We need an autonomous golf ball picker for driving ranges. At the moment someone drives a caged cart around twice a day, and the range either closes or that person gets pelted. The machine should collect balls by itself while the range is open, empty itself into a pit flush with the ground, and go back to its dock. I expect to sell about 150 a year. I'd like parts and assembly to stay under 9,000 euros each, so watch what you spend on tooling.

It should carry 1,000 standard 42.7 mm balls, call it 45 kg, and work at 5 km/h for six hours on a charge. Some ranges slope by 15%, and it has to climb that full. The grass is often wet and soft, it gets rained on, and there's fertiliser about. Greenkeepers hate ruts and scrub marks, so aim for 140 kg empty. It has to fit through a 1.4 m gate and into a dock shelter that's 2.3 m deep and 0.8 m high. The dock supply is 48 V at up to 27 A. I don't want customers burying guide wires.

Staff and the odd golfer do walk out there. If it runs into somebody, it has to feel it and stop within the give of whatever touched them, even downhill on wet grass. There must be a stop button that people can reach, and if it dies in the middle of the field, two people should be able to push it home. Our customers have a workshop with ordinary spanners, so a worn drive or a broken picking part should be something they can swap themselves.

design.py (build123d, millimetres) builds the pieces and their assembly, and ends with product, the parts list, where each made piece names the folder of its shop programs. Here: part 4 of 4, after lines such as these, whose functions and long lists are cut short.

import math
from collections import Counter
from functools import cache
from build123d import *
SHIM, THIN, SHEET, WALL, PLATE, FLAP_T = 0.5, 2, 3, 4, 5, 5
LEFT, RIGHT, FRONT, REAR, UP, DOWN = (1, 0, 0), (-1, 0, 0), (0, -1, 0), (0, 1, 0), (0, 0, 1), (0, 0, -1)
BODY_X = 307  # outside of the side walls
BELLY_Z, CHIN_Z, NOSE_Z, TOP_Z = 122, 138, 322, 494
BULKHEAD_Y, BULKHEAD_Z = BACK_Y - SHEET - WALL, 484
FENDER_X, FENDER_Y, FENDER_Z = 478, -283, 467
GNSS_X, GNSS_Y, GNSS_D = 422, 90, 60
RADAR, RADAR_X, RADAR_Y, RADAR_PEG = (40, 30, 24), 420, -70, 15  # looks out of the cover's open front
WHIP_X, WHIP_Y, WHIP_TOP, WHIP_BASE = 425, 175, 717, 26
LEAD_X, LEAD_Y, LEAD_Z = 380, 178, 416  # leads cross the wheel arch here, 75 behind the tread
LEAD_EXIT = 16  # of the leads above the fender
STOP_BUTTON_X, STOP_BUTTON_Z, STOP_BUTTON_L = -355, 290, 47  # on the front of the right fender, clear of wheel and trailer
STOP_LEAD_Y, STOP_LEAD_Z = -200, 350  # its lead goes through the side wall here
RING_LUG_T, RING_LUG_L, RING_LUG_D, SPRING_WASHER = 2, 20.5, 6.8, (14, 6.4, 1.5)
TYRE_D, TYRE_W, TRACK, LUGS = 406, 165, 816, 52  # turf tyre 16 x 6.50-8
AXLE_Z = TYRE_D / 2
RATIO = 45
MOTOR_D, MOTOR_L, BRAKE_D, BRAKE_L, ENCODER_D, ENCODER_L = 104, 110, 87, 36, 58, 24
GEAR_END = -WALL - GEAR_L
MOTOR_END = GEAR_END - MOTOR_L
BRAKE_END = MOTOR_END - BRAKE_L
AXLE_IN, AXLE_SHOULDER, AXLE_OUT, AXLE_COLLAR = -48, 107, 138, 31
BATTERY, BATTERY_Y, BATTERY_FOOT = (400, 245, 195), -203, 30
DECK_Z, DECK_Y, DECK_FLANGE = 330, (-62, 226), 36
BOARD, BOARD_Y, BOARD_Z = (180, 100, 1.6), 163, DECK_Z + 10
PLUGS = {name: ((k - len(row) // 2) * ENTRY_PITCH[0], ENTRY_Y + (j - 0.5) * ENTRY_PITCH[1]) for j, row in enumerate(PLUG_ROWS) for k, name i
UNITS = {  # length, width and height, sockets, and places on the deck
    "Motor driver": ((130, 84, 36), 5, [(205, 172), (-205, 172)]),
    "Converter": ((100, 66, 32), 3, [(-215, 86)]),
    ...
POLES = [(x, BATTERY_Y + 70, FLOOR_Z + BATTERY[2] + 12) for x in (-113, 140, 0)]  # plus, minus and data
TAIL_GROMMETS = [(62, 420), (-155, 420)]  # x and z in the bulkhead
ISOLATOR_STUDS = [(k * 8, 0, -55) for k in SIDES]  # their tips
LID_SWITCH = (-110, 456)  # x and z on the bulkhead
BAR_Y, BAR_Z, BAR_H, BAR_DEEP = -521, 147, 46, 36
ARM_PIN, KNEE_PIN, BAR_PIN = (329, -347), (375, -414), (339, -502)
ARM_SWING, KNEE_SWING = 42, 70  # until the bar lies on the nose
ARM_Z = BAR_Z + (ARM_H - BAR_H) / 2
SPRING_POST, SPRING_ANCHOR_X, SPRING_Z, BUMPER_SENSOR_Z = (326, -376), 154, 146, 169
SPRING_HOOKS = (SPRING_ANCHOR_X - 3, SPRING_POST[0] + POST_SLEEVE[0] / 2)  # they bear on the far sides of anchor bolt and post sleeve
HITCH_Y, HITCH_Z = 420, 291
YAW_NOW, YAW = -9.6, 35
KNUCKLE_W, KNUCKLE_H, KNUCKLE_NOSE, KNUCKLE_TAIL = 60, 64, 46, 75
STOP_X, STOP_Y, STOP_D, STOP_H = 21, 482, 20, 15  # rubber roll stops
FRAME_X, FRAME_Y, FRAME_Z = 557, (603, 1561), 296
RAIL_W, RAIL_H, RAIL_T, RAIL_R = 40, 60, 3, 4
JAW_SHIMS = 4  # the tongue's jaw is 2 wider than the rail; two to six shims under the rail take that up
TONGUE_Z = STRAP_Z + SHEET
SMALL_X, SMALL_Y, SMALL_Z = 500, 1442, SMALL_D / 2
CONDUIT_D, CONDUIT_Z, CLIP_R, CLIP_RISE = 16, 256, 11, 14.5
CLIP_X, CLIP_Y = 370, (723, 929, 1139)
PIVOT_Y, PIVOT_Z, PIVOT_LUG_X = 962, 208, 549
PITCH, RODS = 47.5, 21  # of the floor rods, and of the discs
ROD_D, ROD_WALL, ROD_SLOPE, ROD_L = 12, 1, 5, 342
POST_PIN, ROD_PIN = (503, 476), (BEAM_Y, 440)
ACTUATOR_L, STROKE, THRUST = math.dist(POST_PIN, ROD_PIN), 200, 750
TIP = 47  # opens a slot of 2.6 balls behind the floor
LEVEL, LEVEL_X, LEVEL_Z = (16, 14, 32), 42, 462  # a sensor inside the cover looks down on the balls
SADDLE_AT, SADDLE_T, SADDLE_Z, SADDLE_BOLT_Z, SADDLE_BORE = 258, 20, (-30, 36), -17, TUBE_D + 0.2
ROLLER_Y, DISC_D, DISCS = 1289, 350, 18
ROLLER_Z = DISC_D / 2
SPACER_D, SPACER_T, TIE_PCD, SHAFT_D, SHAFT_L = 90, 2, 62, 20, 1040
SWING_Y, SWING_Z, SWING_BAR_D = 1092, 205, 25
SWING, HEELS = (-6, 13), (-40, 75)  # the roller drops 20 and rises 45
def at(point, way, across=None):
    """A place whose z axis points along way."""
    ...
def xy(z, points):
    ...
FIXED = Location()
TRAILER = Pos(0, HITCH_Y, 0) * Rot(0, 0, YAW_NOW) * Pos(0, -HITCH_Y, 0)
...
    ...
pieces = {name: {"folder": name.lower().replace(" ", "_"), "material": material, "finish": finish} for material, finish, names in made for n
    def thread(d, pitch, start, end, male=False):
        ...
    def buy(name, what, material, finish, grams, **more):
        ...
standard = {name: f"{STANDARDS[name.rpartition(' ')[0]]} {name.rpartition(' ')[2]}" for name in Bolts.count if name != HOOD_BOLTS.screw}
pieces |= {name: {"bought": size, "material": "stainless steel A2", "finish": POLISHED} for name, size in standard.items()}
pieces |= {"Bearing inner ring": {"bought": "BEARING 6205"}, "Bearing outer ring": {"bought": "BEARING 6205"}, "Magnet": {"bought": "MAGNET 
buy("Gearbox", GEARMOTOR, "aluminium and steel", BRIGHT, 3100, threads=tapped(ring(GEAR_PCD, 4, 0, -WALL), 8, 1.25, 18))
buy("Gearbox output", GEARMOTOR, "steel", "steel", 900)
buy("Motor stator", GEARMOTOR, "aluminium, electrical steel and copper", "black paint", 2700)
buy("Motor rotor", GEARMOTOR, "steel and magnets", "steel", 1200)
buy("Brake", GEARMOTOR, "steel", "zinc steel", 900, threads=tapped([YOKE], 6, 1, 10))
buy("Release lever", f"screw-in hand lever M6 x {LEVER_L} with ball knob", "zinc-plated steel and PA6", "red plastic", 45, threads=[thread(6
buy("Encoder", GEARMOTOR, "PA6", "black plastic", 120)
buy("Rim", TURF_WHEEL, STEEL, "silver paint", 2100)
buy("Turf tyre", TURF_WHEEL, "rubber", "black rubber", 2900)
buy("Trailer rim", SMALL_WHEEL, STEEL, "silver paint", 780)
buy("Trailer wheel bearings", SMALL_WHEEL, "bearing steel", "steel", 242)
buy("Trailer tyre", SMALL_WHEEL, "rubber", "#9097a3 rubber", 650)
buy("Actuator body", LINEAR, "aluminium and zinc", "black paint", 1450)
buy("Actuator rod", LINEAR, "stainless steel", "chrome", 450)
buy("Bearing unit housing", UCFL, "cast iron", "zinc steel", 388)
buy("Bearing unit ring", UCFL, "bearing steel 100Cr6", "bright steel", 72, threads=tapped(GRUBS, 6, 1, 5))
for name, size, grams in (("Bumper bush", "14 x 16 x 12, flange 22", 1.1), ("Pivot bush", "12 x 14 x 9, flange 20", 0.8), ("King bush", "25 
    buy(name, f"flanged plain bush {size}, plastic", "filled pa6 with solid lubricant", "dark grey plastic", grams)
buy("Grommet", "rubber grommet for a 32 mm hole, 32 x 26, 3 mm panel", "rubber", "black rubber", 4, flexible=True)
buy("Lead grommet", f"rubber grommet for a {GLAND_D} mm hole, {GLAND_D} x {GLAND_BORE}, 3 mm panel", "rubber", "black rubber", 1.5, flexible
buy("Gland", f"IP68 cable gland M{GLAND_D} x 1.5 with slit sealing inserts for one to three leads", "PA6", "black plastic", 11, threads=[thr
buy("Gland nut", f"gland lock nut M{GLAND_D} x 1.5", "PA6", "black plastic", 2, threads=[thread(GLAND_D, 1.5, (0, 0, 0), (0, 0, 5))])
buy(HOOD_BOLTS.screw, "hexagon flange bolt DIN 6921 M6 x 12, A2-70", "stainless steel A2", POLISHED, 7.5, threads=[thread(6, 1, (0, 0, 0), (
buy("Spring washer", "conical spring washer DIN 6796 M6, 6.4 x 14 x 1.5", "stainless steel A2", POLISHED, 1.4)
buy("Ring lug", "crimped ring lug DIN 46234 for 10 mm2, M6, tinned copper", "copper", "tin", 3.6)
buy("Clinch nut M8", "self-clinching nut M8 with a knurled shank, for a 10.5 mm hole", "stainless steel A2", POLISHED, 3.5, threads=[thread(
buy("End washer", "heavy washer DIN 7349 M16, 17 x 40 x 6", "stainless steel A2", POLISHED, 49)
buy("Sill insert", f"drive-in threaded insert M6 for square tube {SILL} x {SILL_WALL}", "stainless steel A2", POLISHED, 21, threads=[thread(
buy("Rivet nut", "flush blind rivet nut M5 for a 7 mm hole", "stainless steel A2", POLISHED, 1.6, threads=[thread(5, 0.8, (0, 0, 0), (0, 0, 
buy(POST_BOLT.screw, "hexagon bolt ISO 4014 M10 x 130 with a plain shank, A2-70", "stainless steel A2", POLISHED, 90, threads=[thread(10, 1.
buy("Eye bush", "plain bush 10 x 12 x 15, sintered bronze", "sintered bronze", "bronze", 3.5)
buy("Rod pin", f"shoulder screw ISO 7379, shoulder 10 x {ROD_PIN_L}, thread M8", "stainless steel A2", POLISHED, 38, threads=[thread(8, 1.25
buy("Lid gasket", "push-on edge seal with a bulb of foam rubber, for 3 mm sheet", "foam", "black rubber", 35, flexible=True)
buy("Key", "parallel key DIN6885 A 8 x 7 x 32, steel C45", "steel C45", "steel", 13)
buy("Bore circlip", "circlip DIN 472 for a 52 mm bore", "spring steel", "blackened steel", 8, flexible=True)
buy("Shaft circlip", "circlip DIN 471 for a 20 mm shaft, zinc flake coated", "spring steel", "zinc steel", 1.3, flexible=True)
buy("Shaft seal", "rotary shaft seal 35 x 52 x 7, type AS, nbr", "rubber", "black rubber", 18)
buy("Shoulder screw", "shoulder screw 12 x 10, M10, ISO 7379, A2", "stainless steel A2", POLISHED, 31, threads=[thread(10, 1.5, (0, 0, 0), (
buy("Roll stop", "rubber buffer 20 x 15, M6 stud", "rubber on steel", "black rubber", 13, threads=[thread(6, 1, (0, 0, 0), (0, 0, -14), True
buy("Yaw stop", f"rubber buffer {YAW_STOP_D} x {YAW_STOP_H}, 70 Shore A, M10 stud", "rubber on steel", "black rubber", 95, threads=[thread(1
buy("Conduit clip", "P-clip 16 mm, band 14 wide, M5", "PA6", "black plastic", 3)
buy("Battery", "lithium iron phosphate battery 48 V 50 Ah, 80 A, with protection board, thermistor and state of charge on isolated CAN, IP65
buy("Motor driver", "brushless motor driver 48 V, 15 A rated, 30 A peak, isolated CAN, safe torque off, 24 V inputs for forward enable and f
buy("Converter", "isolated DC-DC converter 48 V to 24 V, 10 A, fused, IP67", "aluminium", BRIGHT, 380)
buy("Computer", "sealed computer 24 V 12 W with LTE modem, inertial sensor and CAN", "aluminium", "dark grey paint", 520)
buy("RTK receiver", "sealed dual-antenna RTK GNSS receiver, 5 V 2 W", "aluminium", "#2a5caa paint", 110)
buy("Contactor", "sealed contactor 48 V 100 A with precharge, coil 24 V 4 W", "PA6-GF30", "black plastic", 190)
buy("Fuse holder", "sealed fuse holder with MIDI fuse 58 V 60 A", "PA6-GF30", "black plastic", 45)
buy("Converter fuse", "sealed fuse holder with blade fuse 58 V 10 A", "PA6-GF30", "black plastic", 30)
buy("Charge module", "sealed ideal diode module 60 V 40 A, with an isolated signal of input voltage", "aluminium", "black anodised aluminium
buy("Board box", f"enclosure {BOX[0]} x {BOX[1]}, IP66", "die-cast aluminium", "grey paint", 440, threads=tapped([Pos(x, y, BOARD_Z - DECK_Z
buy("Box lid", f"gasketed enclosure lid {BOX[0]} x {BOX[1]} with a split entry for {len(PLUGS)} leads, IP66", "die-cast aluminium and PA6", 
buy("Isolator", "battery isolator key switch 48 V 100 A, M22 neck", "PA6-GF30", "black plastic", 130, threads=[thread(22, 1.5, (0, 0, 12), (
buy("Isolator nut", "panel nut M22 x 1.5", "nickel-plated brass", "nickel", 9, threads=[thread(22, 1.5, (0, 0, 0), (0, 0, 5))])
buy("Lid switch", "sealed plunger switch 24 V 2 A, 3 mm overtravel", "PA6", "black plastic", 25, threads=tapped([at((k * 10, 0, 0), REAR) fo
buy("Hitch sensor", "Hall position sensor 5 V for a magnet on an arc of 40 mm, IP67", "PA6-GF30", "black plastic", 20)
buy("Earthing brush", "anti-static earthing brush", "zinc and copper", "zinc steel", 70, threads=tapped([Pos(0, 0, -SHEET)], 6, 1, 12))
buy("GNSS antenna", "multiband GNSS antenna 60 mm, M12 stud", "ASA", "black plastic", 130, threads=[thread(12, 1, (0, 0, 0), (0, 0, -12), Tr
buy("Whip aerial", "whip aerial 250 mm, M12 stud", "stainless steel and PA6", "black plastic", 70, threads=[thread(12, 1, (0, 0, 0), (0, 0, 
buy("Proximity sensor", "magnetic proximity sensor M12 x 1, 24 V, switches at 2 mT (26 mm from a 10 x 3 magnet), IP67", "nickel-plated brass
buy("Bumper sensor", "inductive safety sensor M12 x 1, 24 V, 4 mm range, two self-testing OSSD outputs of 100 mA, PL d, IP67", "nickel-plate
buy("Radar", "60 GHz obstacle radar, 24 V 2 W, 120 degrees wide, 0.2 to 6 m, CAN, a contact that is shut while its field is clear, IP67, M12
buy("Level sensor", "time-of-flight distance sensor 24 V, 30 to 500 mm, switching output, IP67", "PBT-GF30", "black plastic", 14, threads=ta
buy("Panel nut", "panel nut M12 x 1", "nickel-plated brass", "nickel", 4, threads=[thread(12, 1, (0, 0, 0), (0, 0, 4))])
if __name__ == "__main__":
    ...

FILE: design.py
    STOP_UNIT = "emergency stop button 22 mm, 40 mm head, twist release, 2 NC, sealed behind the panel with a moulded-on lead, IP67"
    buy("Stop button", STOP_UNIT, "PA6", "red plastic", 56, threads=[thread(22, 1.5, (0, 0, 0), (0, 0, -STOP_BUTTON_L), True)])

    buy("Stop button nut", "fixing ring M22 x 1.5", "PA6", "grey plastic", 4, threads=[thread(22, 1.5, (0, 0, 0), (0, 0, 6))])
    CONNECTOR = "keyed circular connector, 7 poles 8 A, IP67, with a branched conduit fitting"
    buy("Trailer socket", CONNECTOR, "brass contacts in PA6", "black plastic", 18, threads=[thread(20, 1, (0, 0, 0), (0, 0, -22), True)])
    buy("Trailer plug", CONNECTOR, "brass contacts in PA6", "black plastic", 24)
    buy("Socket nut", "panel nut M20 x 1", "PA6", "black plastic", 2, threads=[thread(20, 1, (0, 0, 0), (0, 0, 5))])
    pieces["Axle"]["threads"] = [thread(16, 2, (0, 0, AXLE_SHOULDER), (0, 0, AXLE_OUT), True)]

    def named(piece, *numbers):
        return [f"{piece}-{n}" for n in numbers]

    def every(piece, count):
        return named(piece, *range(1, count + 1))

    def pairs(*names):
        return [copy for name in names for copy in every(name, 2)]

    def single(names):
        return [f"{name}-1" for name in names.split(", ")]

    HANDS = (("left", 1, 1), ("right", 2, -1))
    discs, spacers, rods = every("Disc", DISCS), every("Disc spacer", DISCS - 1), every("Floor rod", RODS)
    sleeves, magnets = every("Crush sleeve", len(RAIL_BOLTS)), named("Magnet", 2, 3, 4)
    bodies = {
        "tractor": single("Floor pan"),
        "bumper": ["Bumper bar-1", *pairs("Bar sleeve")],
        "knuckle": [*single("Knuckle, Magnet, Roll shaft"), *pairs("King bush")],
        "trailer": [*single("Front rail, Rear rail, Left rail, Right rail, Tongue, Tongue strap, Roll block, Comb, Left comb hanger, Right comb hanger, Left wheel bracket, Right wheel bracket, Left guide bracket, Right guide bracket, Left pivot lug, Right pivot lug"),
                    *pairs("Roll bush", "Post cheek", "Roll stop", "Stop nut", "Front corner plate", "Rear corner plate", "Rail plate", "Stub axle", "Trailer wheel bearings", "Shaft circlip", "Guide flap", "Guide strip", "Pin spacer", "Block shim", "Rubbing knob"),
                    *every("Cleat", 4), *every("Pivot bush", 4), *every("Conduit clip", 4), *every("Rivet nut", 4), *every("Jaw shim", JAW_SHIMS), *sleeves],
        "hopper": [*single("Hopper front, Hopper pocket, Sill, Crossbeam, Rod pin, Rod nut"), *pairs("Hopper side", "Sill insert", "Pivot boss", "Pivot doubler", "Beam end", "Strut", "Rod lug", "Buffer"), *rods, *named("Shoulder screw", 1, 3)],
        "actuator": [*single("Actuator body, Saddle, Actuator cover, Cover end, Level sensor"), "Set screw-2"],
        "actuator rod": single("Actuator rod, Eye bush"),
        "roller frame": ["Swing bar-1", *pairs("Swing arm", "Bearing unit housing"), *named("Shoulder screw", 2, 4), "Proximity sensor-1", *named("Panel nut", 8, 9)],
        "roller": [*single("Roller shaft, Set screw"), *discs, *spacers, *magnets, *pairs("End plate", "Roller flange", "Bearing unit ring"), *every("Grub screw", 4),
                   *every("Tie rod", 3), *every("Tie spring", 3), *every("Tie washer", 3), *every("Tie nut", 6)],
    }
    for hand, n, s in HANDS:
        bodies[f"{hand} wheel"] = [f"{piece}-{n}" for piece in ("Axle", "Hub", "End washer", "End nut", "Gearbox output", "Rim", "Turf tyre")] + named("Key", 2 * n - 1, 2 * n) + named("Bearing inner ring", 2 * n - 1, 2 * n)
        bodies[f"{hand} rotor"] = [f"Motor rotor-{n}"]
        bodies[f"{hand} arm"] = [f"Bumper arm-{n}", f"Knee sleeve-{n}", f"Post sleeve-{n}", *named("Bumper bush", 7 + 2 * n, 8 + 2 * n)]
        bodies[f"{hand} link"] = [f"Bumper link-{n}", *named("Bumper bush", *range(4 * n - 3, 4 * n + 1))]
        bodies[f"{hand} trailer wheel"] = [f"Trailer rim-{n}", f"Trailer tyre-{n}"]
    for joint in Bolts.every:
        for k, body in enumerate(joint.side(joint.body)):
            bodies[body] += joint.screws[k:k + 1] + joint.nuts[k:k + 1]

    # All welds are TIG. Screws in tapped holes and clinch nuts go in with medium threadlocker.
    # Bushes, seals and clinch nuts have their nominal sizes, without the oversize that their makers build in
    # The rivet nuts are drawn without the bulge that setting raises behind the wall
    joins = [[nut, sheet, "press"] for joint in Bolts.every if joint.into for nut, sheet in zip(joint.nuts, joint.side(joint.into))]
    joins += [[magnet, "End plate-1", "glue"] for magnet in magnets]
    joins += [["Eye bush-1", "Actuator rod-1", "press"], ["Rivet nut-1", "Front rail-1", "crimp"], *[[nut, "Left rail-1", "crimp"] for nut in named("Rivet nut", 2, 3, 4)]]
    joins += [["Tail floor-1", "Tail wall-1", "weld"], ["Hitch lug-1", "Tail wall-1", "weld"], ["Tongue strap-1", "Tongue-1", "weld"], ["Hopper pocket-1", "Hopper front-1", "weld"], ["Magnet-1", "Knuckle-1", "glue"], ["Lid gasket-1", "Floor pan-1", "clamp"], *[[rod, "Sill-1", "weld"] for rod in rods]]
    for hand, n, s in HANDS:
        joins += [[f"{a}-{n}", b, "weld"] for a, b in (("Post cheek", "Tongue-1"), ("Hopper side", "Hopper front-1"), ("Hopper side", "Sill-1"), ("Pivot boss", f"Hopper side-{n}"), ("Beam end", "Crossbeam-1"),
                                                       ("Pivot doubler", f"Hopper side-{n}"), ("Pivot doubler", f"Pivot boss-{n}"), ("Pin keeper", "Hitch lug-1"),
                                                       ("Strut", "Crossbeam-1"), ("Strut", "Sill-1"), ("Rod lug", "Crossbeam-1"), ("Swing arm", "Swing bar-1"))]
        joins += [[f"Sill insert-{n}", "Sill-1", "press"], [f"King bush-{n}", "Knuckle-1", "press"], [f"Roll bush-{n}", "Roll block-1", "press"], [f"Shaft seal-{n}", f"Bearing housing-{n}", "press"],
                  [f"Pivot bush-{2 * n - 1}", f"{hand.title()} pivot lug-1", "press"], [f"Pivot bush-{2 * n}", "Comb-1", "press"]]
        joins += [[ring_, f"Axle-{n}", "press"] for ring_ in named("Bearing inner ring", 2 * n - 1, 2 * n)]
        joins += [[bush, f"Bumper link-{n}", "press"] for bush in bodies[f"{hand} link"][1:]] + [[bush, f"Bumper arm-{n}", "press"] for bush in named("Bumper bush", 7 + 2 * n, 8 + 2 * n)]

    def towed(*point):
        return list((TRAILER * Pos(*point)).position)

    def turned(way, link=TRAILER):
        return list((link * Pos(*way)).position - link.position)

    def hinge(name, on, moves, point, axis, **more):
        return {"name": name, "type": "hinge", "on": on, "moves": moves, "at": list(point), "axis": list(axis), **more}

    ROLL = math.degrees(math.asin((HITCH_Z - TONGUE_Z - STOP_H) / math.hypot(KNUCKLE_W / 2, KNUCKLE_H / 2)) - math.atan2(KNUCKLE_H, KNUCKLE_W))
    ACROSS = turned(RIGHT)
    joints = [
        hinge("hitch yaw", "tractor", "knuckle", (0, HITCH_Y, HITCH_Z), UP, range=[-YAW - YAW_NOW, YAW - YAW_NOW]),
        hinge("hitch roll", "knuckle", "trailer", (0, HITCH_Y, HITCH_Z), turned(REAR), range=[-ROLL, ROLL], holds_by="load"),
        hinge("actuator swing", "trailer", "actuator", towed(0, *POST_PIN), turned(LEFT)),
        {"name": "actuator", "type": "slide", "on": "actuator", "moves": "actuator rod", "at": towed(0, *ROD_PIN), "axis": turned(REAR, TRAILER * ACTUATOR), "range": [0, STROKE]},
        hinge("hopper", "trailer", "hopper", towed(0, PIVOT_Y, PIVOT_Z), ACROSS),
        hinge("roller float", "trailer", "roller frame", towed(0, SWING_Y, SWING_Z), turned(LEFT), range=[0, SWING[1]], holds_by="load"),
        hinge("roller", "roller frame", "roller", towed(0, ROLLER_Y, ROLLER_Z), turned(LEFT)),
        hinge("bumper", "left link", "bumper", pin(BAR_PIN, 1, BAR_Z), UP),
    ]
    for hand, n, s in HANDS:
        far_side = {f"{HANDS[2 - n][0]} {joint}": 0 for joint in ("arm", "knee")}
        joints += [hinge(f"{hand} wheel", "tractor", f"{hand} wheel", (s * TRACK / 2, 0, AXLE_Z), LEFT),
                   hinge(f"{hand} rotor", "tractor", f"{hand} rotor", (s * (BODY_X + GEAR_END), 0, AXLE_Z), LEFT),
                   hinge(f"{hand} trailer wheel", "trailer", f"{hand} trailer wheel", towed(s * SMALL_X, SMALL_Y, SMALL_Z), turned(LEFT)),
                   hinge(f"{hand} arm", "tractor", f"{hand} arm", pin(ARM_PIN, s, ARM_Z), (0, 0, s), range=[0, ARM_SWING], after=far_side),
                   hinge(f"{hand} knee", f"{hand} arm", f"{hand} link", pin(KNEE_PIN, s, BAR_Z), (0, 0, -s), range=[0, KNEE_SWING], after=far_side)]
    joints.sort(key=lambda joint: joint["name"] == "bumper")

    def put(names, way, travel=60, link=FIXED):
        return {"put": [names] if isinstance(names, str) else names, "from": turned(way, link), "travel": travel}

    def tow(names, way, travel=60):
        return put(names, way, travel, TRAILER)

    def group(name, *stages):
        return {"group": name, "steps": [step for stage in stages for step in (stage if isinstance(stage, list) else [stage])]}

    def along_axes(names, places, link, travel):
        """One step for each way that the places look."""
        ways = {}
        for name, place in zip(names, places):
            ways.setdefault(tuple(round(v, 5) for v in place.z_axis.direction), []).append(name)
        return [put(alike, way, travel, link) for way, alike in ways.items()]

    def some(joint, names, places, s):
        chosen = [k for k, place in enumerate(joint.places) if s * place.position.X >= 0]
        return [names[k] for k in chosen], [places[k] for k in chosen]

    def clinch(*joined, s=0):
        return [step for joint in joined for step in along_axes(*some(joint, joint.nuts, joint.seats(), s), joint.link, 8)]

    def screws_in(joint, s=0):
        return along_axes(*some(joint, joint.screws, joint.places, s), joint.link, joint.length + 3)

    def nuts_on(joint, s=0):
        return along_axes(*some(joint, joint.nuts, joint.seats(), s), joint.link, joint.length - joint.grip + 3) if joint.nut and not joint.into else []

    def screw(*joined, s=0):
        return [step for joint in joined for step in screws_in(joint, s) + nuts_on(joint, s)]

    def side_of(hand, n, s):
        """What is built on the bench for one side."""
        out, back, title = (s, 0, 0), (-s, 0, 0), hand.title()
        return [
            group(f"{hand} axle", put(f"Axle-{n}", UP), put(named("Bearing inner ring", 2 * n - 1) + named("Bearing outer ring", 2 * n - 1), back, 80),
                  put(named("Bearing inner ring", 2 * n) + named("Bearing outer ring", 2 * n), out, 100), put(named("Key", 2 * n - 1, 2 * n), (0, 0, -s), 20)),
            group(f"{hand} drive", put(f"Bearing housing-{n}", UP), put(f"@{hand} axle", out, 130), put(f"Bore circlip-{n}", out, 90), put(f"Shaft seal-{n}", out, 90),
                  put([f"{piece}-{n}" for piece in ("Gearbox", "Gearbox output", "Motor stator", "Motor rotor", "Brake", "Encoder")], back, 60), screw(GEARBOX_SCREWS, s=s)),
            group(f"{hand} hub", put(f"Hub-{n}", UP), screws_in(WHEEL_STUDS, s)),
            group(f"{hand} wall", put(f"{title} side wall-1", UP), clinch(HOOD_BOLTS, SLOPE_BOLTS, NOSE_BOLTS, NOSE_SCREWS, FENDER_BOLTS, HOUSING_BOLTS, s=s), put(f"Gland-{n}", out, 12), put(f"Gland nut-{n}", back, 12),
                  [put("Gland-4", out, 12), put("Gland nut-4", back, 12)] * (s < 0),
                  put(f"@{hand} drive", out, 300), screw(HOUSING_BOLTS, s=s), put(f"@{hand} hub", out, 90), put(f"End washer-{n}", out, 35), put(f"End nut-{n}", out, 35),
                  put(f"Bumper bracket-{n}", out), screw(BRACKET_BOLTS, s=s), put(f"Panel nut-{3 + 2 * n}", back, 20), put(f"Bumper sensor-{n}", back, 80), put(f"Panel nut-{2 + 2 * n}", out, 20)),
            group(f"{hand} fender", put(f"{title} fender-1", UP), put(f"Front flap-{n}", DOWN), put(f"Front strip-{n}", DOWN), screw(FLAP_BOLTS, s=s), put(f"GNSS antenna-{n}", UP, 20), put(f"Panel nut-{n}", DOWN, 15),
                  put(f"Radar-{n}", UP, 20), put(f"Panel nut-{9 + n}", DOWN, 15), put(f"Lead grommet-{n}", UP, 12),
                  [put("Whip aerial-1", UP, 20), put("Panel nut-3", DOWN, 15), put("Earthing brush-1", DOWN), *screw(WHISKER_SCREW)] * (s > 0)),
            group(f"{hand} link", put(f"Bumper link-{n}", UP), put(named("Bumper bush", 4 * n - 3, 4 * n - 1), UP, 15), put(named("Bumper bush", 4 * n - 2, 4 * n), DOWN, 15), put([f"Bar sleeve-{n}", f"Knee sleeve-{n}"], UP)),
            group(f"{hand} arm", put(f"Bumper arm-{n}", UP), put(f"Bumper bush-{7 + 2 * n}", UP, 15), put(f"Bumper bush-{8 + 2 * n}", DOWN, 15), put(f"Arm sleeve-{n}", UP, 70), put(f"Post sleeve-{n}", back, 40), screw(SPRING_POSTS, s=s)),
            group(f"{hand} rail", tow(f"{title} rail-1", UP), tow(f"Cleat-{2 * n - 1}", FRONT, 130), tow(f"Cleat-{2 * n}", REAR, 130), screw(CLEAT_SCREWS, s=s)),
            group(f"{hand} pivot", tow(f"{title} pivot lug-1", UP), tow(f"Pivot bush-{2 * n - 1}", back, 15)),
            group(f"{hand} guide", tow(f"{title} guide bracket-1", UP), tow(f"Guide flap-{n}", FRONT), tow(f"Guide strip-{n}", FRONT), screw(GUIDE_BOLTS, s=s)),
            group(f"{hand} trailer wheel", tow(f"Stub axle-{n}", UP), tow([f"Trailer {piece}-{n}" for piece in ("rim", "tyre", "wheel bearings")], back, 100), tow(f"Shaft circlip-{n}", back, 15)),
        ]

    def each_side(stages):
        return [step for hand, n, s in HANDS for step in stages(hand, n, s)]

    stack = [copy for pair in zip(discs, spacers) for copy in pair][:0:-1]  # from left to right, between the two end discs
    order = [
        *each_side(side_of),
        group("tail", put("Tail floor-1", UP), put("Tail wall-1", UP), put("Hitch lug-1", REAR), put(pairs("Pin keeper"), UP, 20), put("Gland-3", TAIL_OUT, 12), put("Gland nut-3", -TAIL_OUT, 12),
              put("Isolator-1", -ISOLATOR.z_axis.direction, 45), put("Isolator nut-1", ISOLATOR.z_axis.direction, 45),
              each_side(lambda hand, n, s: [put(f"Yaw stop-{n}", YAW_STOPS[n - 1].z_axis.direction, 32), put(f"Yaw stop nut-{n}", -YAW_STOPS[n - 1].z_axis.direction, 28)]),
              put(single("Trailer socket, Trailer plug"), TAIL_OUT, 30), put("Socket nut-1", -TAIL_OUT, 25), put("Hitch sensor-1", UP), screw(SENSOR_SCREWS)),
        group("deck", put("Deck-1", UP), clinch(DECK_BOLTS, UNIT_SCREWS), put([copy for name, (_, _, spots) in UNITS.items() for copy in every(name, len(spots))], UP), screw(UNIT_SCREWS),
              put("Safety board-1", UP), screw(BOARD_SCREWS), put("Box lid-1", UP), screw(BOX_SCREWS)),
        group("nose", put("Nose-1", UP), put("Insulator-1", REAR), screw(INSULATOR_BOLTS), put(pairs("Charging plate"), FRONT), screw(CONTACT_BOLTS),
              put(pairs("Terminal post"), REAR, 15), screws_in(TERMINAL_BOLTS), put(pairs("Ring lug"), REAR, 25), put(pairs("Spring washer"), REAR, 25), nuts_on(TERMINAL_BOLTS)),
        group("bumper", put("Bumper bar-1", UP), each_side(lambda hand, n, s: [put(f"@{hand} link", REAR), *screw(BAR_BOLTS, s=s), put(f"@{hand} arm", (s, 1, 0), 90), *screw(KNEE_BOLTS, s=s)])),
        group("tongue", tow("Tongue-1", UP), tow("Tongue strap-1", DOWN), tow(pairs("Post cheek"), UP, 80), tow(pairs("Roll stop"), UP, 20), tow(pairs("Stop nut"), DOWN, 20)),
        group("knuckle", tow("Knuckle-1", UP), tow(["King bush-1", "Magnet-1"], UP, 25), tow("King bush-2", DOWN, 25)),
        group("hitch", tow("Roll block-1", UP), tow("Roll bush-1", REAR, 30), tow("Roll bush-2", FRONT, 30), tow("Roll shaft-1", REAR, 140), tow("@knuckle", FRONT), screw(CROSS_BOLT)),
        group("comb", tow("Comb-1", UP), tow("Pivot bush-2", RIGHT, 15), tow("Pivot bush-4", LEFT, 15)),
        group("right end", tow(discs[0], UP), tow("End plate-2", RIGHT), screw(END_BOLTS, s=-1)),
        group("left end", tow(discs[-1], UP), tow("End plate-1", LEFT), tow(magnets, LEFT, 10), screw(END_BOLTS, s=1)),
        group("disc stack", tow("Roller shaft-1", UP), tow("Roller flange-1", LEFT, 130), tow("Set screw-1", DOWN, 15), tow("@left end", RIGHT, SHAFT_L),
              tow(every("Tie rod", 3), RIGHT, 40), tow(named("Tie nut", 1, 2, 3), LEFT, 20), [tow(copy, RIGHT, SHAFT_L - 100 - k * PITCH / 2) for k, copy in enumerate(stack)],
              tow("@right end", RIGHT, 140), tow("Roller flange-2", RIGHT, 130), tow(every("Tie spring", 3), RIGHT, 40), tow(every("Tie washer", 3), RIGHT, 20), tow(named("Tie nut", 4, 5, 6), RIGHT, 20)),
        group("roller", tow("Swing bar-1", UP), each_side(lambda hand, n, s: [tow(f"Swing arm-{n}", (s, 0, 0))]), tow("@disc stack", DOWN, 250),
              each_side(lambda hand, n, s: [tow([f"Bearing unit housing-{n}", f"Bearing unit ring-{n}"], (s, 0, 0)), *screw(UNIT_BOLT_SET, s=s)]),
              along_axes(every("Grub screw", 4), [unit * grub for unit in BEARING_UNITS for grub in GRUBS], TRAILER, 10),
              tow("Panel nut-8", DOWN), tow("Proximity sensor-1", LEFT, 80), tow("Panel nut-9", LEFT, 25)),
        group("crossbeam", tow("Crossbeam-1", UP), tow("Beam end-1", LEFT), tow("Beam end-2", RIGHT), tow(pairs("Rod lug"), UP)),
        group("sill", tow("Sill-1", UP), tow("Sill insert-1", LEFT, 20), tow("Sill insert-2", RIGHT, 20)),

        group("hopper", tow("Hopper front-1", UP), tow("Hopper pocket-1", UP, 170), each_side(lambda hand, n, s: [tow(f"Hopper side-{n}", (s, 0, 0)), tow(f"Pivot boss-{n}", (s, 0, 0)), tow(f"Pivot doubler-{n}", (-s, 0, 0))]), tow("@sill", DOWN), screw(SILL_SCREWS),
              put(rods, FRONT, ROD_L + 20, TRAILER * FLOOR_LINE), tow("@crossbeam", UP, 100), screw(BEAM_BOLTS), tow(pairs("Strut"), LEFT, 10)),
        group("actuator", tow(single("Actuator body, Actuator rod"), UP), tow("Eye bush-1", LEFT, 25), put("Saddle-1", REAR, 150, TRAILER * ACTUATOR), put("Set screw-2", DOWN, 20, TRAILER * ACTUATOR)),
        group("cover end", tow("Cover end-1", UP), clinch(COVER_END_BOLTS), tow("Level sensor-1", FRONT), screw(LEVEL_SCREWS)),
        group("cover", tow("Actuator cover-1", UP), tow("@cover end", REAR), screw(COVER_END_BOLTS)),
        group("trailer", tow(single("Front rail, Rear rail"), UP), tow("@left rail", LEFT, 130), tow("@right rail", RIGHT, 130), screw(CORNER_SCREWS),
              tow(sleeves, UP), {"put": ["@tongue"], "path": [[0, 0, JAW_SHIMS * SHIM / 2], turned((0, -150, 0))]}, [tow(shim, REAR, RAIL_W) for shim in every("Jaw shim", JAW_SHIMS)],
              tow(pairs("Front corner plate", "Rear corner plate"), UP), tow(["@left guide", "@right guide"], DOWN), screw(STRAP_BOLTS, TONGUE_BOLTS, FRONT_BOLTS, REAR_BOLTS),
              tow("@comb", UP, 230), screw(EAR_BOLTS), tow("Left comb hanger-1", LEFT), tow("Right comb hanger-1", RIGHT), screw(HANGER_BOLTS, COMB_BOLTS),
              tow("@roller", DOWN, 300), tow("Shoulder screw-2", LEFT, 30), tow("Shoulder screw-4", RIGHT, 30), tow(pairs("Rubbing knob"), DOWN), screw(KNOB_BOLTS),
              tow(single("Left wheel bracket, Right wheel bracket"), DOWN), screw(FORK_BOLTS), tow(["@left trailer wheel", "@right trailer wheel"], (0, 0.6, -0.8), 200), screw(STUB_BOLTS),
              tow("@hopper", DOWN, 400), tow("@left pivot", LEFT), tow("@right pivot", RIGHT), tow(pairs("Rail plate"), UP), screw(LUG_BOLTS), tow("Shoulder screw-1", LEFT, 30), tow("Shoulder screw-3", RIGHT, 30),
              tow(pairs("Buffer"), UP), screw(BUFFER_BOLTS), tow("@hitch", FRONT, 120), tow(pairs("Block shim"), UP), screw(BLOCK_BOLTS),
              tow("@actuator", UP, 130), tow(pairs("Pin spacer"), UP), screw(POST_BOLT), tow("Rod pin-1", LEFT), tow("Rod nut-1", RIGHT, 20), tow("@cover", UP, 130), screw(SHROUD_BOLTS),
              along_axes(every("Rivet nut", 4), CLIPS, TRAILER, 15), along_axes(every("Conduit clip", 4), CLIPS, TRAILER, 20), screw(CLIP_SCREWS)),
        put("Floor pan-1", UP), *clinch(FLOOR_BOLTS, BULKHEAD_BOLTS, TAIL_BOLTS, BATTERY_BOLTS), put(pairs("Grommet"), REAR, 12), *screw(SPRING_ANCHORS), put("Lid switch-1", FRONT), *screw(LID_SCREWS),
        put("@left wall", LEFT, 300), *screw(FLOOR_BOLTS, BULKHEAD_BOLTS, s=1), put("@deck", RIGHT, 620), *screw(DECK_BOLTS, s=1),
        put("@right wall", RIGHT, 300), *screw(FLOOR_BOLTS, BULKHEAD_BOLTS, DECK_BOLTS, s=-1), put(pairs("Release lever"), UP, 100), put("@tail", REAR), *screw(TAIL_BOLTS),
        {"put": ["Battery-1"], "path": [[0, -20, 0], [0, 0, 400]]}, *screw(BATTERY_BOLTS),
        *each_side(lambda hand, n, s: [put(f"@{hand} fender", (s, 0, 0), 200), {"put": some(FENDER_BOLTS, FENDER_BOLTS.screws, FENDER_BOLTS.places, s)[0], "path": [[70 * s, 0, 0], [0, 0, -450]]},
                                       *[put("Stop button-1", FRONT), put("Stop button nut-1", REAR, STOP_BUTTON_L)] * (s < 0),
                                       put(f"{hand.title()} aerial cover-1", UP, 200), *screw(COVER_BOLTS, SKIRT_BOLTS, s=s),
                                       put([f"Rim-{n}", f"Turf tyre-{n}"], (s, 0, 0), 180), *nuts_on(WHEEL_STUDS, s)]),
        put("@nose", FRONT), *screw(NOSE_BOLTS, NOSE_SCREWS), put("Bumper spring-1", LEFT, 150), put("Bumper spring-2", RIGHT, 150), put(pairs("Anchor nut"), UP, 15), put("@bumper", FRONT, 120), *screw(ARM_BOLTS),
        tow("@trailer", REAR, 150), put("King pin-1", UP, 110), put("End washer-3", DOWN, 35), put("End nut-3", DOWN, 35),
        put("Lid gasket-1", UP, 20), put("Hood-1", UP, 100), *screw(HOOD_BOLTS, SLOPE_BOLTS),
    ]

    def lead(d, finish, *corners):
        """A cable on the tractor: straight runs, bent at four diameters."""
        points = [Vector(p) for p in corners]
        ways = [(b - a).normalized() for a, b in zip(points, points[1:])]
        through = [(points[0], ways[0])]
        for corner, before, after in zip(points[1:], ways, ways[1:]):
            reach = 4 * d * math.tan(math.radians(before.get_angle(after) / 2))
            through += [(corner - before * reach, before), (corner + after * reach, after)]
        return {"d": d, "finish": finish, "through": [["tractor", list(p), list(way)] for p, way in (*through, (points[-1], ways[-1]))]}

    def over(d, finish, z, start, end, *onward):
        """Up from a socket, across at height z, and down to the next."""
        a, b = Vector(start), Vector(end)
        return lead(d, finish, a, (a.X, a.Y, z), (b.X, b.Y, z), *(onward or [b]))

    def port(name, k, n=1, aside=0):
        return Vector(*UNITS[name][2][n - 1], DECK_Z) + sockets(name)[k] + Vector(0, aside)

    def plug(name):
        return Vector(*PLUGS[name]) + Vector(0, BOARD_Y, BOARD_Z + BOARD[2])

    def aft(d, name, x, z, *onward):
        """From the board through the bulkhead, at x and z from the grommet's middle."""
        start, x, z = plug(name), TAIL_GROMMETS[0][0] + x, TAIL_GROMMETS[0][1] + z
        return lead(d, BLACK, start, (start.X, start.Y, z), (x, BULKHEAD_Y - 22, z), (x, BULKHEAD_Y + 28, z), *onward)

    def isolated(start, k, high):
        """From a socket through the bulkhead to one of the isolator's studs."""
        stud, z = (ISOLATOR * Pos(*ISOLATOR_STUDS[k])).position, TAIL_GROMMETS[1][1]
        return lead(7, RED, start, (start.X, start.Y, high), (stud.X, BULKHEAD_Y - 110, high), (stud.X, BULKHEAD_Y - 30, z), (stud.X, stud.Y, z), stud)

    def charging(finish, lug, z, end):
        """From a ring lug, under the hood's slope and over the battery."""
        start = (lug * Pos(RING_LUG_L, 0, RING_LUG_D / 2)).position
        return lead(7, finish, start, (start.X, start.Y, NOSE_Z - 19), (end.X, BATTERY_Y, 395), (end.X, DECK_Y[0], z), (end.X, end.Y, z), end)

    def from_fender(s, x, y, outside, turn, z, end, *via):
        """Over the fender, down its grommet at x and y from the middle, through the wall's gland, and across at height z."""
        x, y, low, top = s * (LEAD_X + x), LEAD_Y + y, LEAD_Z - x, FENDER_Z + LEAD_EXIT
        return lead(4, BLACK, *xy(top, [*outside, (x, y)]), (x, y, low), (s * turn, y, low), *xy(z, [*via, (end.X, end.Y)]), end)

    def side_exit(place, d, s):
        """Where a lead leaves an aerial's base toward the fender's grommet."""
        way = (Vector(s * LEAD_X, LEAD_Y, FENDER_Z) - place.position).normalized()
        return [tuple(place.position + way * d / 2)]

    def trailing(body, *stations):
        return [[body, towed(*point), turned(way)] for point, way in stations]

    RED, BLACK, GREY = "red rubber", "black rubber", "grey rubber"
    plus, minus, data = (Vector(pole) for pole in POLES)
    cables = [
        over(7, RED, 405, plus, port("Fuse holder", 0)), isolated(port("Fuse holder", 1, aside=3.5), 1, 415), isolated(port("Contactor", 0, aside=3.5), 0, 450),
        over(7, RED, 435, port("Contactor", 0, aside=-3.5), port("Converter fuse", 1)), over(4, RED, 390, port("Converter fuse", 0), port("Converter", 0)),
        over(4, BLACK, 400, minus + Vector(-6, 0), port("Converter", 1)),
        charging(RED, ring_lugs[0], 415, port("Charge module", 2)), charging(BLACK, ring_lugs[1], 410, port("Charge module", 1)),
        over(7, RED, 415, port("Charge module", 0), port("Fuse holder", 1, aside=-3.5)), over(7, BLACK, 460, port("Charge module", 3), minus + Vector(6, -4)),
        over(5, GREY, 410, port("Converter", 2), plug("supply")), over(5, GREY, 405, port("Computer", 0), plug("computer")), over(4, GREY, 395, port("Computer", 1), port("RTK receiver", 0)),
        over(3, GREY, 405, plug("main coil"), port("Contactor", 2)), over(3, GREY, 390, plug("dock"), port("Charge module", 4)), over(4, GREY, 395, plug("battery"), data),
        lead(4, BLACK, plug("lid"), plug("lid") + Vector(0, 0, 65), (LID_SWITCH[0], BULKHEAD_Y - 11, 406), (LID_SWITCH[0], BULKHEAD_Y - 11, LID_SWITCH[1] - 15)),
        over(6, BLACK, 430, plug("stop"), (-200, DECK_Y[0] - 30), (-240, STOP_LEAD_Y, STOP_LEAD_Z), (STOP_BUTTON_X - 3, STOP_LEAD_Y, STOP_LEAD_Z),
             (STOP_BUTTON_X, STOP_LEAD_Y - 10, STOP_BUTTON_Z), (STOP_BUTTON * Pos(0, 0, -STOP_BUTTON_L)).position),
        aft(6, "hitch", -2, 7, *[(TAIL_GLAND * Pos(0, 0, z)).position for z in (-35, 68)], (HITCH_SENSOR * Pos(13, 0, 14)).position),
        aft(6, "actuator", 1, -6, *[(SOCKET * Pos(-4, 0, z)).position for z in (-46, -22)]),
        aft(5, "trailer", 8, 1, *[(SOCKET * Pos(4, 0, z)).position for z in (-46, -22)]),
        from_fender(1, 2, 3, side_exit(WHIP, WHIP_BASE, 1), 280, 410, port("Computer", 2)),
    ]
    for hand, n, s in HANDS:
        motor, brake, encoder = ((MOTORS[n - 1] * Pos(0, reach, z)).position for reach, z in (
            (MOTOR_D / 2 + 8, (GEAR_END + MOTOR_END) / 2), (BRAKE_D / 2 + 5, BRAKE_END + 12), (ENCODER_D / 2 + 5, BRAKE_END - ENCODER_L / 2)))
        sensor, beside = (BUMPER_SENSORS[n - 1] * Pos(0, 0, -76)).position, s * (BATTERY[0] / 2 + 20)
        radar = [(s * RADAR_X, RADAR_Y + RADAR[1] / 2), (s * RADAR_X, RADAR_Y + 40), (s * (LEAD_X - 3), GNSS_Y - GNSS_D)]
        driver = [port("Motor driver", k, n) for k in range(5)][::-s]  # from the wall inward
        cables += [
            over(9, "orange rubber", 425, driver[0], motor), over(5, GREY, 400, driver[1], encoder),
            over(6, RED, 425, port("Contactor", 1, aside=-3 * s), driver[2]), over(6, BLACK, 445, minus + Vector(3 * s + 1, 5), driver[3]),
            over(4, GREY, 395, driver[4], plug(f"{hand} driver")), over(4, BLACK, 405, plug(f"{hand} brake"), brake),
            over(4, BLACK, 395, plug(f"{hand} bumper"), (beside, DECK_Y[0] - 20), (beside, DECK_Y[0] - 20, 282), (beside, sensor.Y, 282), (beside, sensor.Y, sensor.Z), sensor),
            from_fender(s, 2, -3, side_exit(GNSS[n - 1], GNSS_D, s), 280, 390, port("RTK receiver", 3 - n), (s * 278, -50 if s < 0 else 100)),
            from_fender(s, -3, 0, radar, 270, 395, plug(f"{hand} radar"), (s * 110, LEAD_Y)),
        ]
    conduit_y, conduit_x = FRAME_Y[0] - CLIP_R, FRAME_X + CLIP_R
    conduit_end, counter = (conduit_x, CLIP_Y[-1] + 25, CONDUIT_Z), (COUNTER * Pos(0, 0, -76)).position
    # The conduit and the two leads beside it cross the hitch in bights that are long enough for full yaw and roll.
    conduit = [["tractor", list((SOCKET * Pos(0, 0, 34)).position), list(TAIL_OUT)], *trailing(
        "trailer", ((124, 480, 298), (-0.72, 0.62, -0.3)), ((100, 532, 277), (0, 1, -0.28)), ((158, conduit_y - 2, 260), (1, 0, -0.1)), ((CLIP_X, conduit_y, CONDUIT_Z), LEFT),
        ((510, 568, 248), LEFT), ((579, 632, 248), REAR), *[((conduit_x, y - 10, CONDUIT_Z), REAR) for y in CLIP_Y], (conduit_end, REAR))]
    gland, saddle_hole = ACTUATOR * at((0, 18, -48), REAR), saddle_place * Pos(LEVEL_X, SADDLE_Z[1] - 14, 0)

    def branching(d, aside, *stations):
        """From the trailer plug's branch to the actuator's post."""
        start = SOCKET * PLUG_BRANCH * Pos(0, aside, 0)
        return {"d": d, "finish": BLACK, "through": [["tractor", list(start.position), list(start.z_axis.direction)], *trailing("actuator", *stations)]}

    cables += [
        {"d": CONDUIT_D, "finish": BLACK, "through": conduit},
        {"d": 5, "finish": BLACK, "through": [*conduit, *trailing("trailer", ((conduit_x, counter.Y + 6, 220), DOWN)),
                                              *trailing("roller frame", ((540, counter.Y + 2, counter.Z + 2), (-1, -0.1, -0.1)), (counter, RIGHT))]},
        branching(7, -2, ((120, 468, 362), (-1, 0.1, -0.35)), ((30, 447, 368), (-1, 0, 0.6)), ((0, 475, 412), (0, 1, 0.8)), (gland.position, gland.z_axis.direction)),
        branching(4, 4, ((124, 477, 362), (-1, 0.1, -0.35)), ((62, 468, 355), RIGHT), ((40, 500, 375), (0, 1, 0.8)), ((LEVEL_X, 560, 455), (0, 1, 1)), ((LEVEL_X, 620, 480), REAR),
                  (saddle_hole.position, -saddle_hole.z_axis.direction), ((LEVEL_SENSOR * Pos(0, -LEVEL[1], 0)).position, REAR)),
    ]

    product = {
        "name": "Autonomous range ball picker",
        "yearly": 150,
        "pieces": pieces,
        "bodies": bodies,
        "joins": joins,
        "joints": joints,
        "loops": [{"between": ["actuator rod", "hopper"], "at": towed(0, *ROD_PIN), "axis": ACROSS},
                  {"between": ["right link", "bumper"], "at": pin(BAR_PIN, -1, BAR_Z), "axis": UP}],
        "stops": [*[{"joint": "hitch yaw", "at": -s * YAW - YAW_NOW, "between": ["Knuckle-1", f"Yaw stop-{n}"]} for _, n, s in HANDS],
                  *[{"joint": "hitch roll", "at": -s * ROLL, "between": ["Knuckle-1", f"Roll stop-{n}"]} for _, n, s in HANDS],
                  {"joint": "roller float", "at": SWING[1], "between": ["Swing arm-1", "Comb-1"]}],
        "couples": [{"follows": f"{hand} rotor", "drive": f"{hand} wheel", "ratio": RATIO, "between": [f"Motor rotor-{n}", f"Gearbox output-{n}"], "unit": True} for hand, n, s in HANDS],

        "springs": [*[{"copy": f"Bumper spring-{n}", "from": ["tractor", [s * SPRING_HOOKS[0], SPRING_POST[1], SPRING_Z]], "to": [f"{hand} arm", [s * SPRING_HOOKS[1], SPRING_POST[1], SPRING_Z]]} for hand, n, s in HANDS],
                    *[{"copy": copy, "from": ["roller", towed(*seat.position)], "to": ["roller", towed(*washer.position)]} for copy, seat, washer in zip(every("Tie spring", 3), spring_seats, tie_washers)]],
        # 1.6 N m x 45 x 0.85 at the wheel; 65 rpm is 5 km/h. With anything within 2.5 m of a radar, or a radar dead, the drivers hold 0.25 m/s.
        # Loaded, down a wet 15% slope (0.89 m/s2), it slows to that in 1.3 m, and then stops in 56 mm (8 to trip, 50 ms of delay, 35 of braking),
        # inside the bumper's stroke of 71.
        "drives": [*[{"joint": f"{hand} wheel", "by": [f"Motor stator-{n}", f"Motor rotor-{n}"], "rated": 60, "peak": 100, "speed": 390, "brake": True} for hand, n, s in HANDS],
                   {"joint": "actuator", "by": ["Actuator body-1", "Actuator rod-1"], "rated": THRUST, "peak": THRUST, "speed": 20, "brake": True}],
        "rolls": {"along": FRONT, "wheels": [*[[f"{hand} wheel", f"Turf tyre-{n}"] for hand, n, s in HANDS], *[[f"{hand} trailer wheel", f"Trailer tyre-{n}"] for hand, n, s in HANDS], ["roller", *discs]]},
        "tools": [{"on": "Sill-1", "at": towed(0, 860, 220), "payload_kg": 45}],
        "carries": [{"on": rods, "newtons": 442}],
        # Rails
        #   48 V, 60 A: battery > fuse > isolator > main contactor > both motor drivers (15 A rated, 30 A peak each); 10 mm2 to the contactor, 6 mm2 on and back.
        #   48 V, 27 A charge: plates > terminal posts and ring lugs > charge module > fuse and battery minus, 10 mm2. The module is a diode: it needs no supply,
        #   so the dock wakes a flat battery, and the plates are dead off the dock.
        #   48 V, 10 A: isolator > converter fuse (10 mm2 up to it) > converter, 2.5 mm2.
        #   24 V, 10 A: converter > safety board > actuator 3 A, brakes 0.7 A each, contactor coil 0.17 A, computer 0.5 A, radars and sensors.
        #   5 V, 0.5 A: the board's regulator > its controller, watchdog, CAN and the hitch sensor; the computer's USB > RTK receiver.
        # Loads
        #   Wheel motors: their drivers, by the orange cables (3 x 2.5 mm2 and Hall lines). Encoders: their drivers, by the grey 5 mm cables.
        #   Brakes and contactor coil: switched outputs of the board. With the hood off, each brake's lever frees its wheel for pushing, and opens channel 2 until it is home.
        #   Actuator: the board's two reversing relays, through the trailer plug.
        #   Stop channel 1: the button's first contact, the lid switch and a relay on each bumper sensor's first output feed the contactor and both brakes.
        #   Stop channel 2: the button's second contact, both lever switches (in the brakes' four-core leads) and a relay on each second output feed the
        #   drivers' torque-off inputs, in the grey 4 mm cables with CAN.
        #   Backing off: each channel has its own bridge, for one shot from a capacitor once the bumper has been pressed for 0.9 s. A pressed bumper
        #   also takes the drivers' forward enable away: they then turn only backward, at 0.1 m/s.
        #   Creep: both radars' contacts in series feed the drivers' full-speed inputs, past controller and computer.
        #   Inputs of the board: both channels and their bridges, hitch sensor, the charge module's dock signal; through the trailer plug, roller sensor, level sensor and the actuator's position.
        #   CAN: computer, drivers, radars and the battery's state of charge.
        #   GNSS antennas: RTK receiver. Whip: the computer's modem. There is no fan: the deck carries the heat to the side walls.
        "cables": cables,
        "order": order,
        "show": [{"move": {"roll": 700, "hitch yaw": -YAW_NOW}, "seconds": 1.5}, {"move": {"roll": 1200, "hitch yaw": 32}, "seconds": 1.2}, {"move": {"roll": 1600, "hitch yaw": 0}, "seconds": 1},
                 {"move": {"left arm": 15, "right arm": 15, "left knee": 26}, "seconds": 0.3}, {"move": {"actuator": STROKE}, "seconds": 1.3}, {"move": {"actuator": 0, "left arm": 0, "right arm": 0, "left knee": 0}, "seconds": 0.9}],
        "spec": {"size": [2000, None, 700], "grams": 140000, "volts": 48, "run_hours": 6,
                 "work": [{"drive": "actuator", "by": "motor", "out": "hopper", "travel": TIP, "newtons": 65000, "rated": THRUST}]},
    }
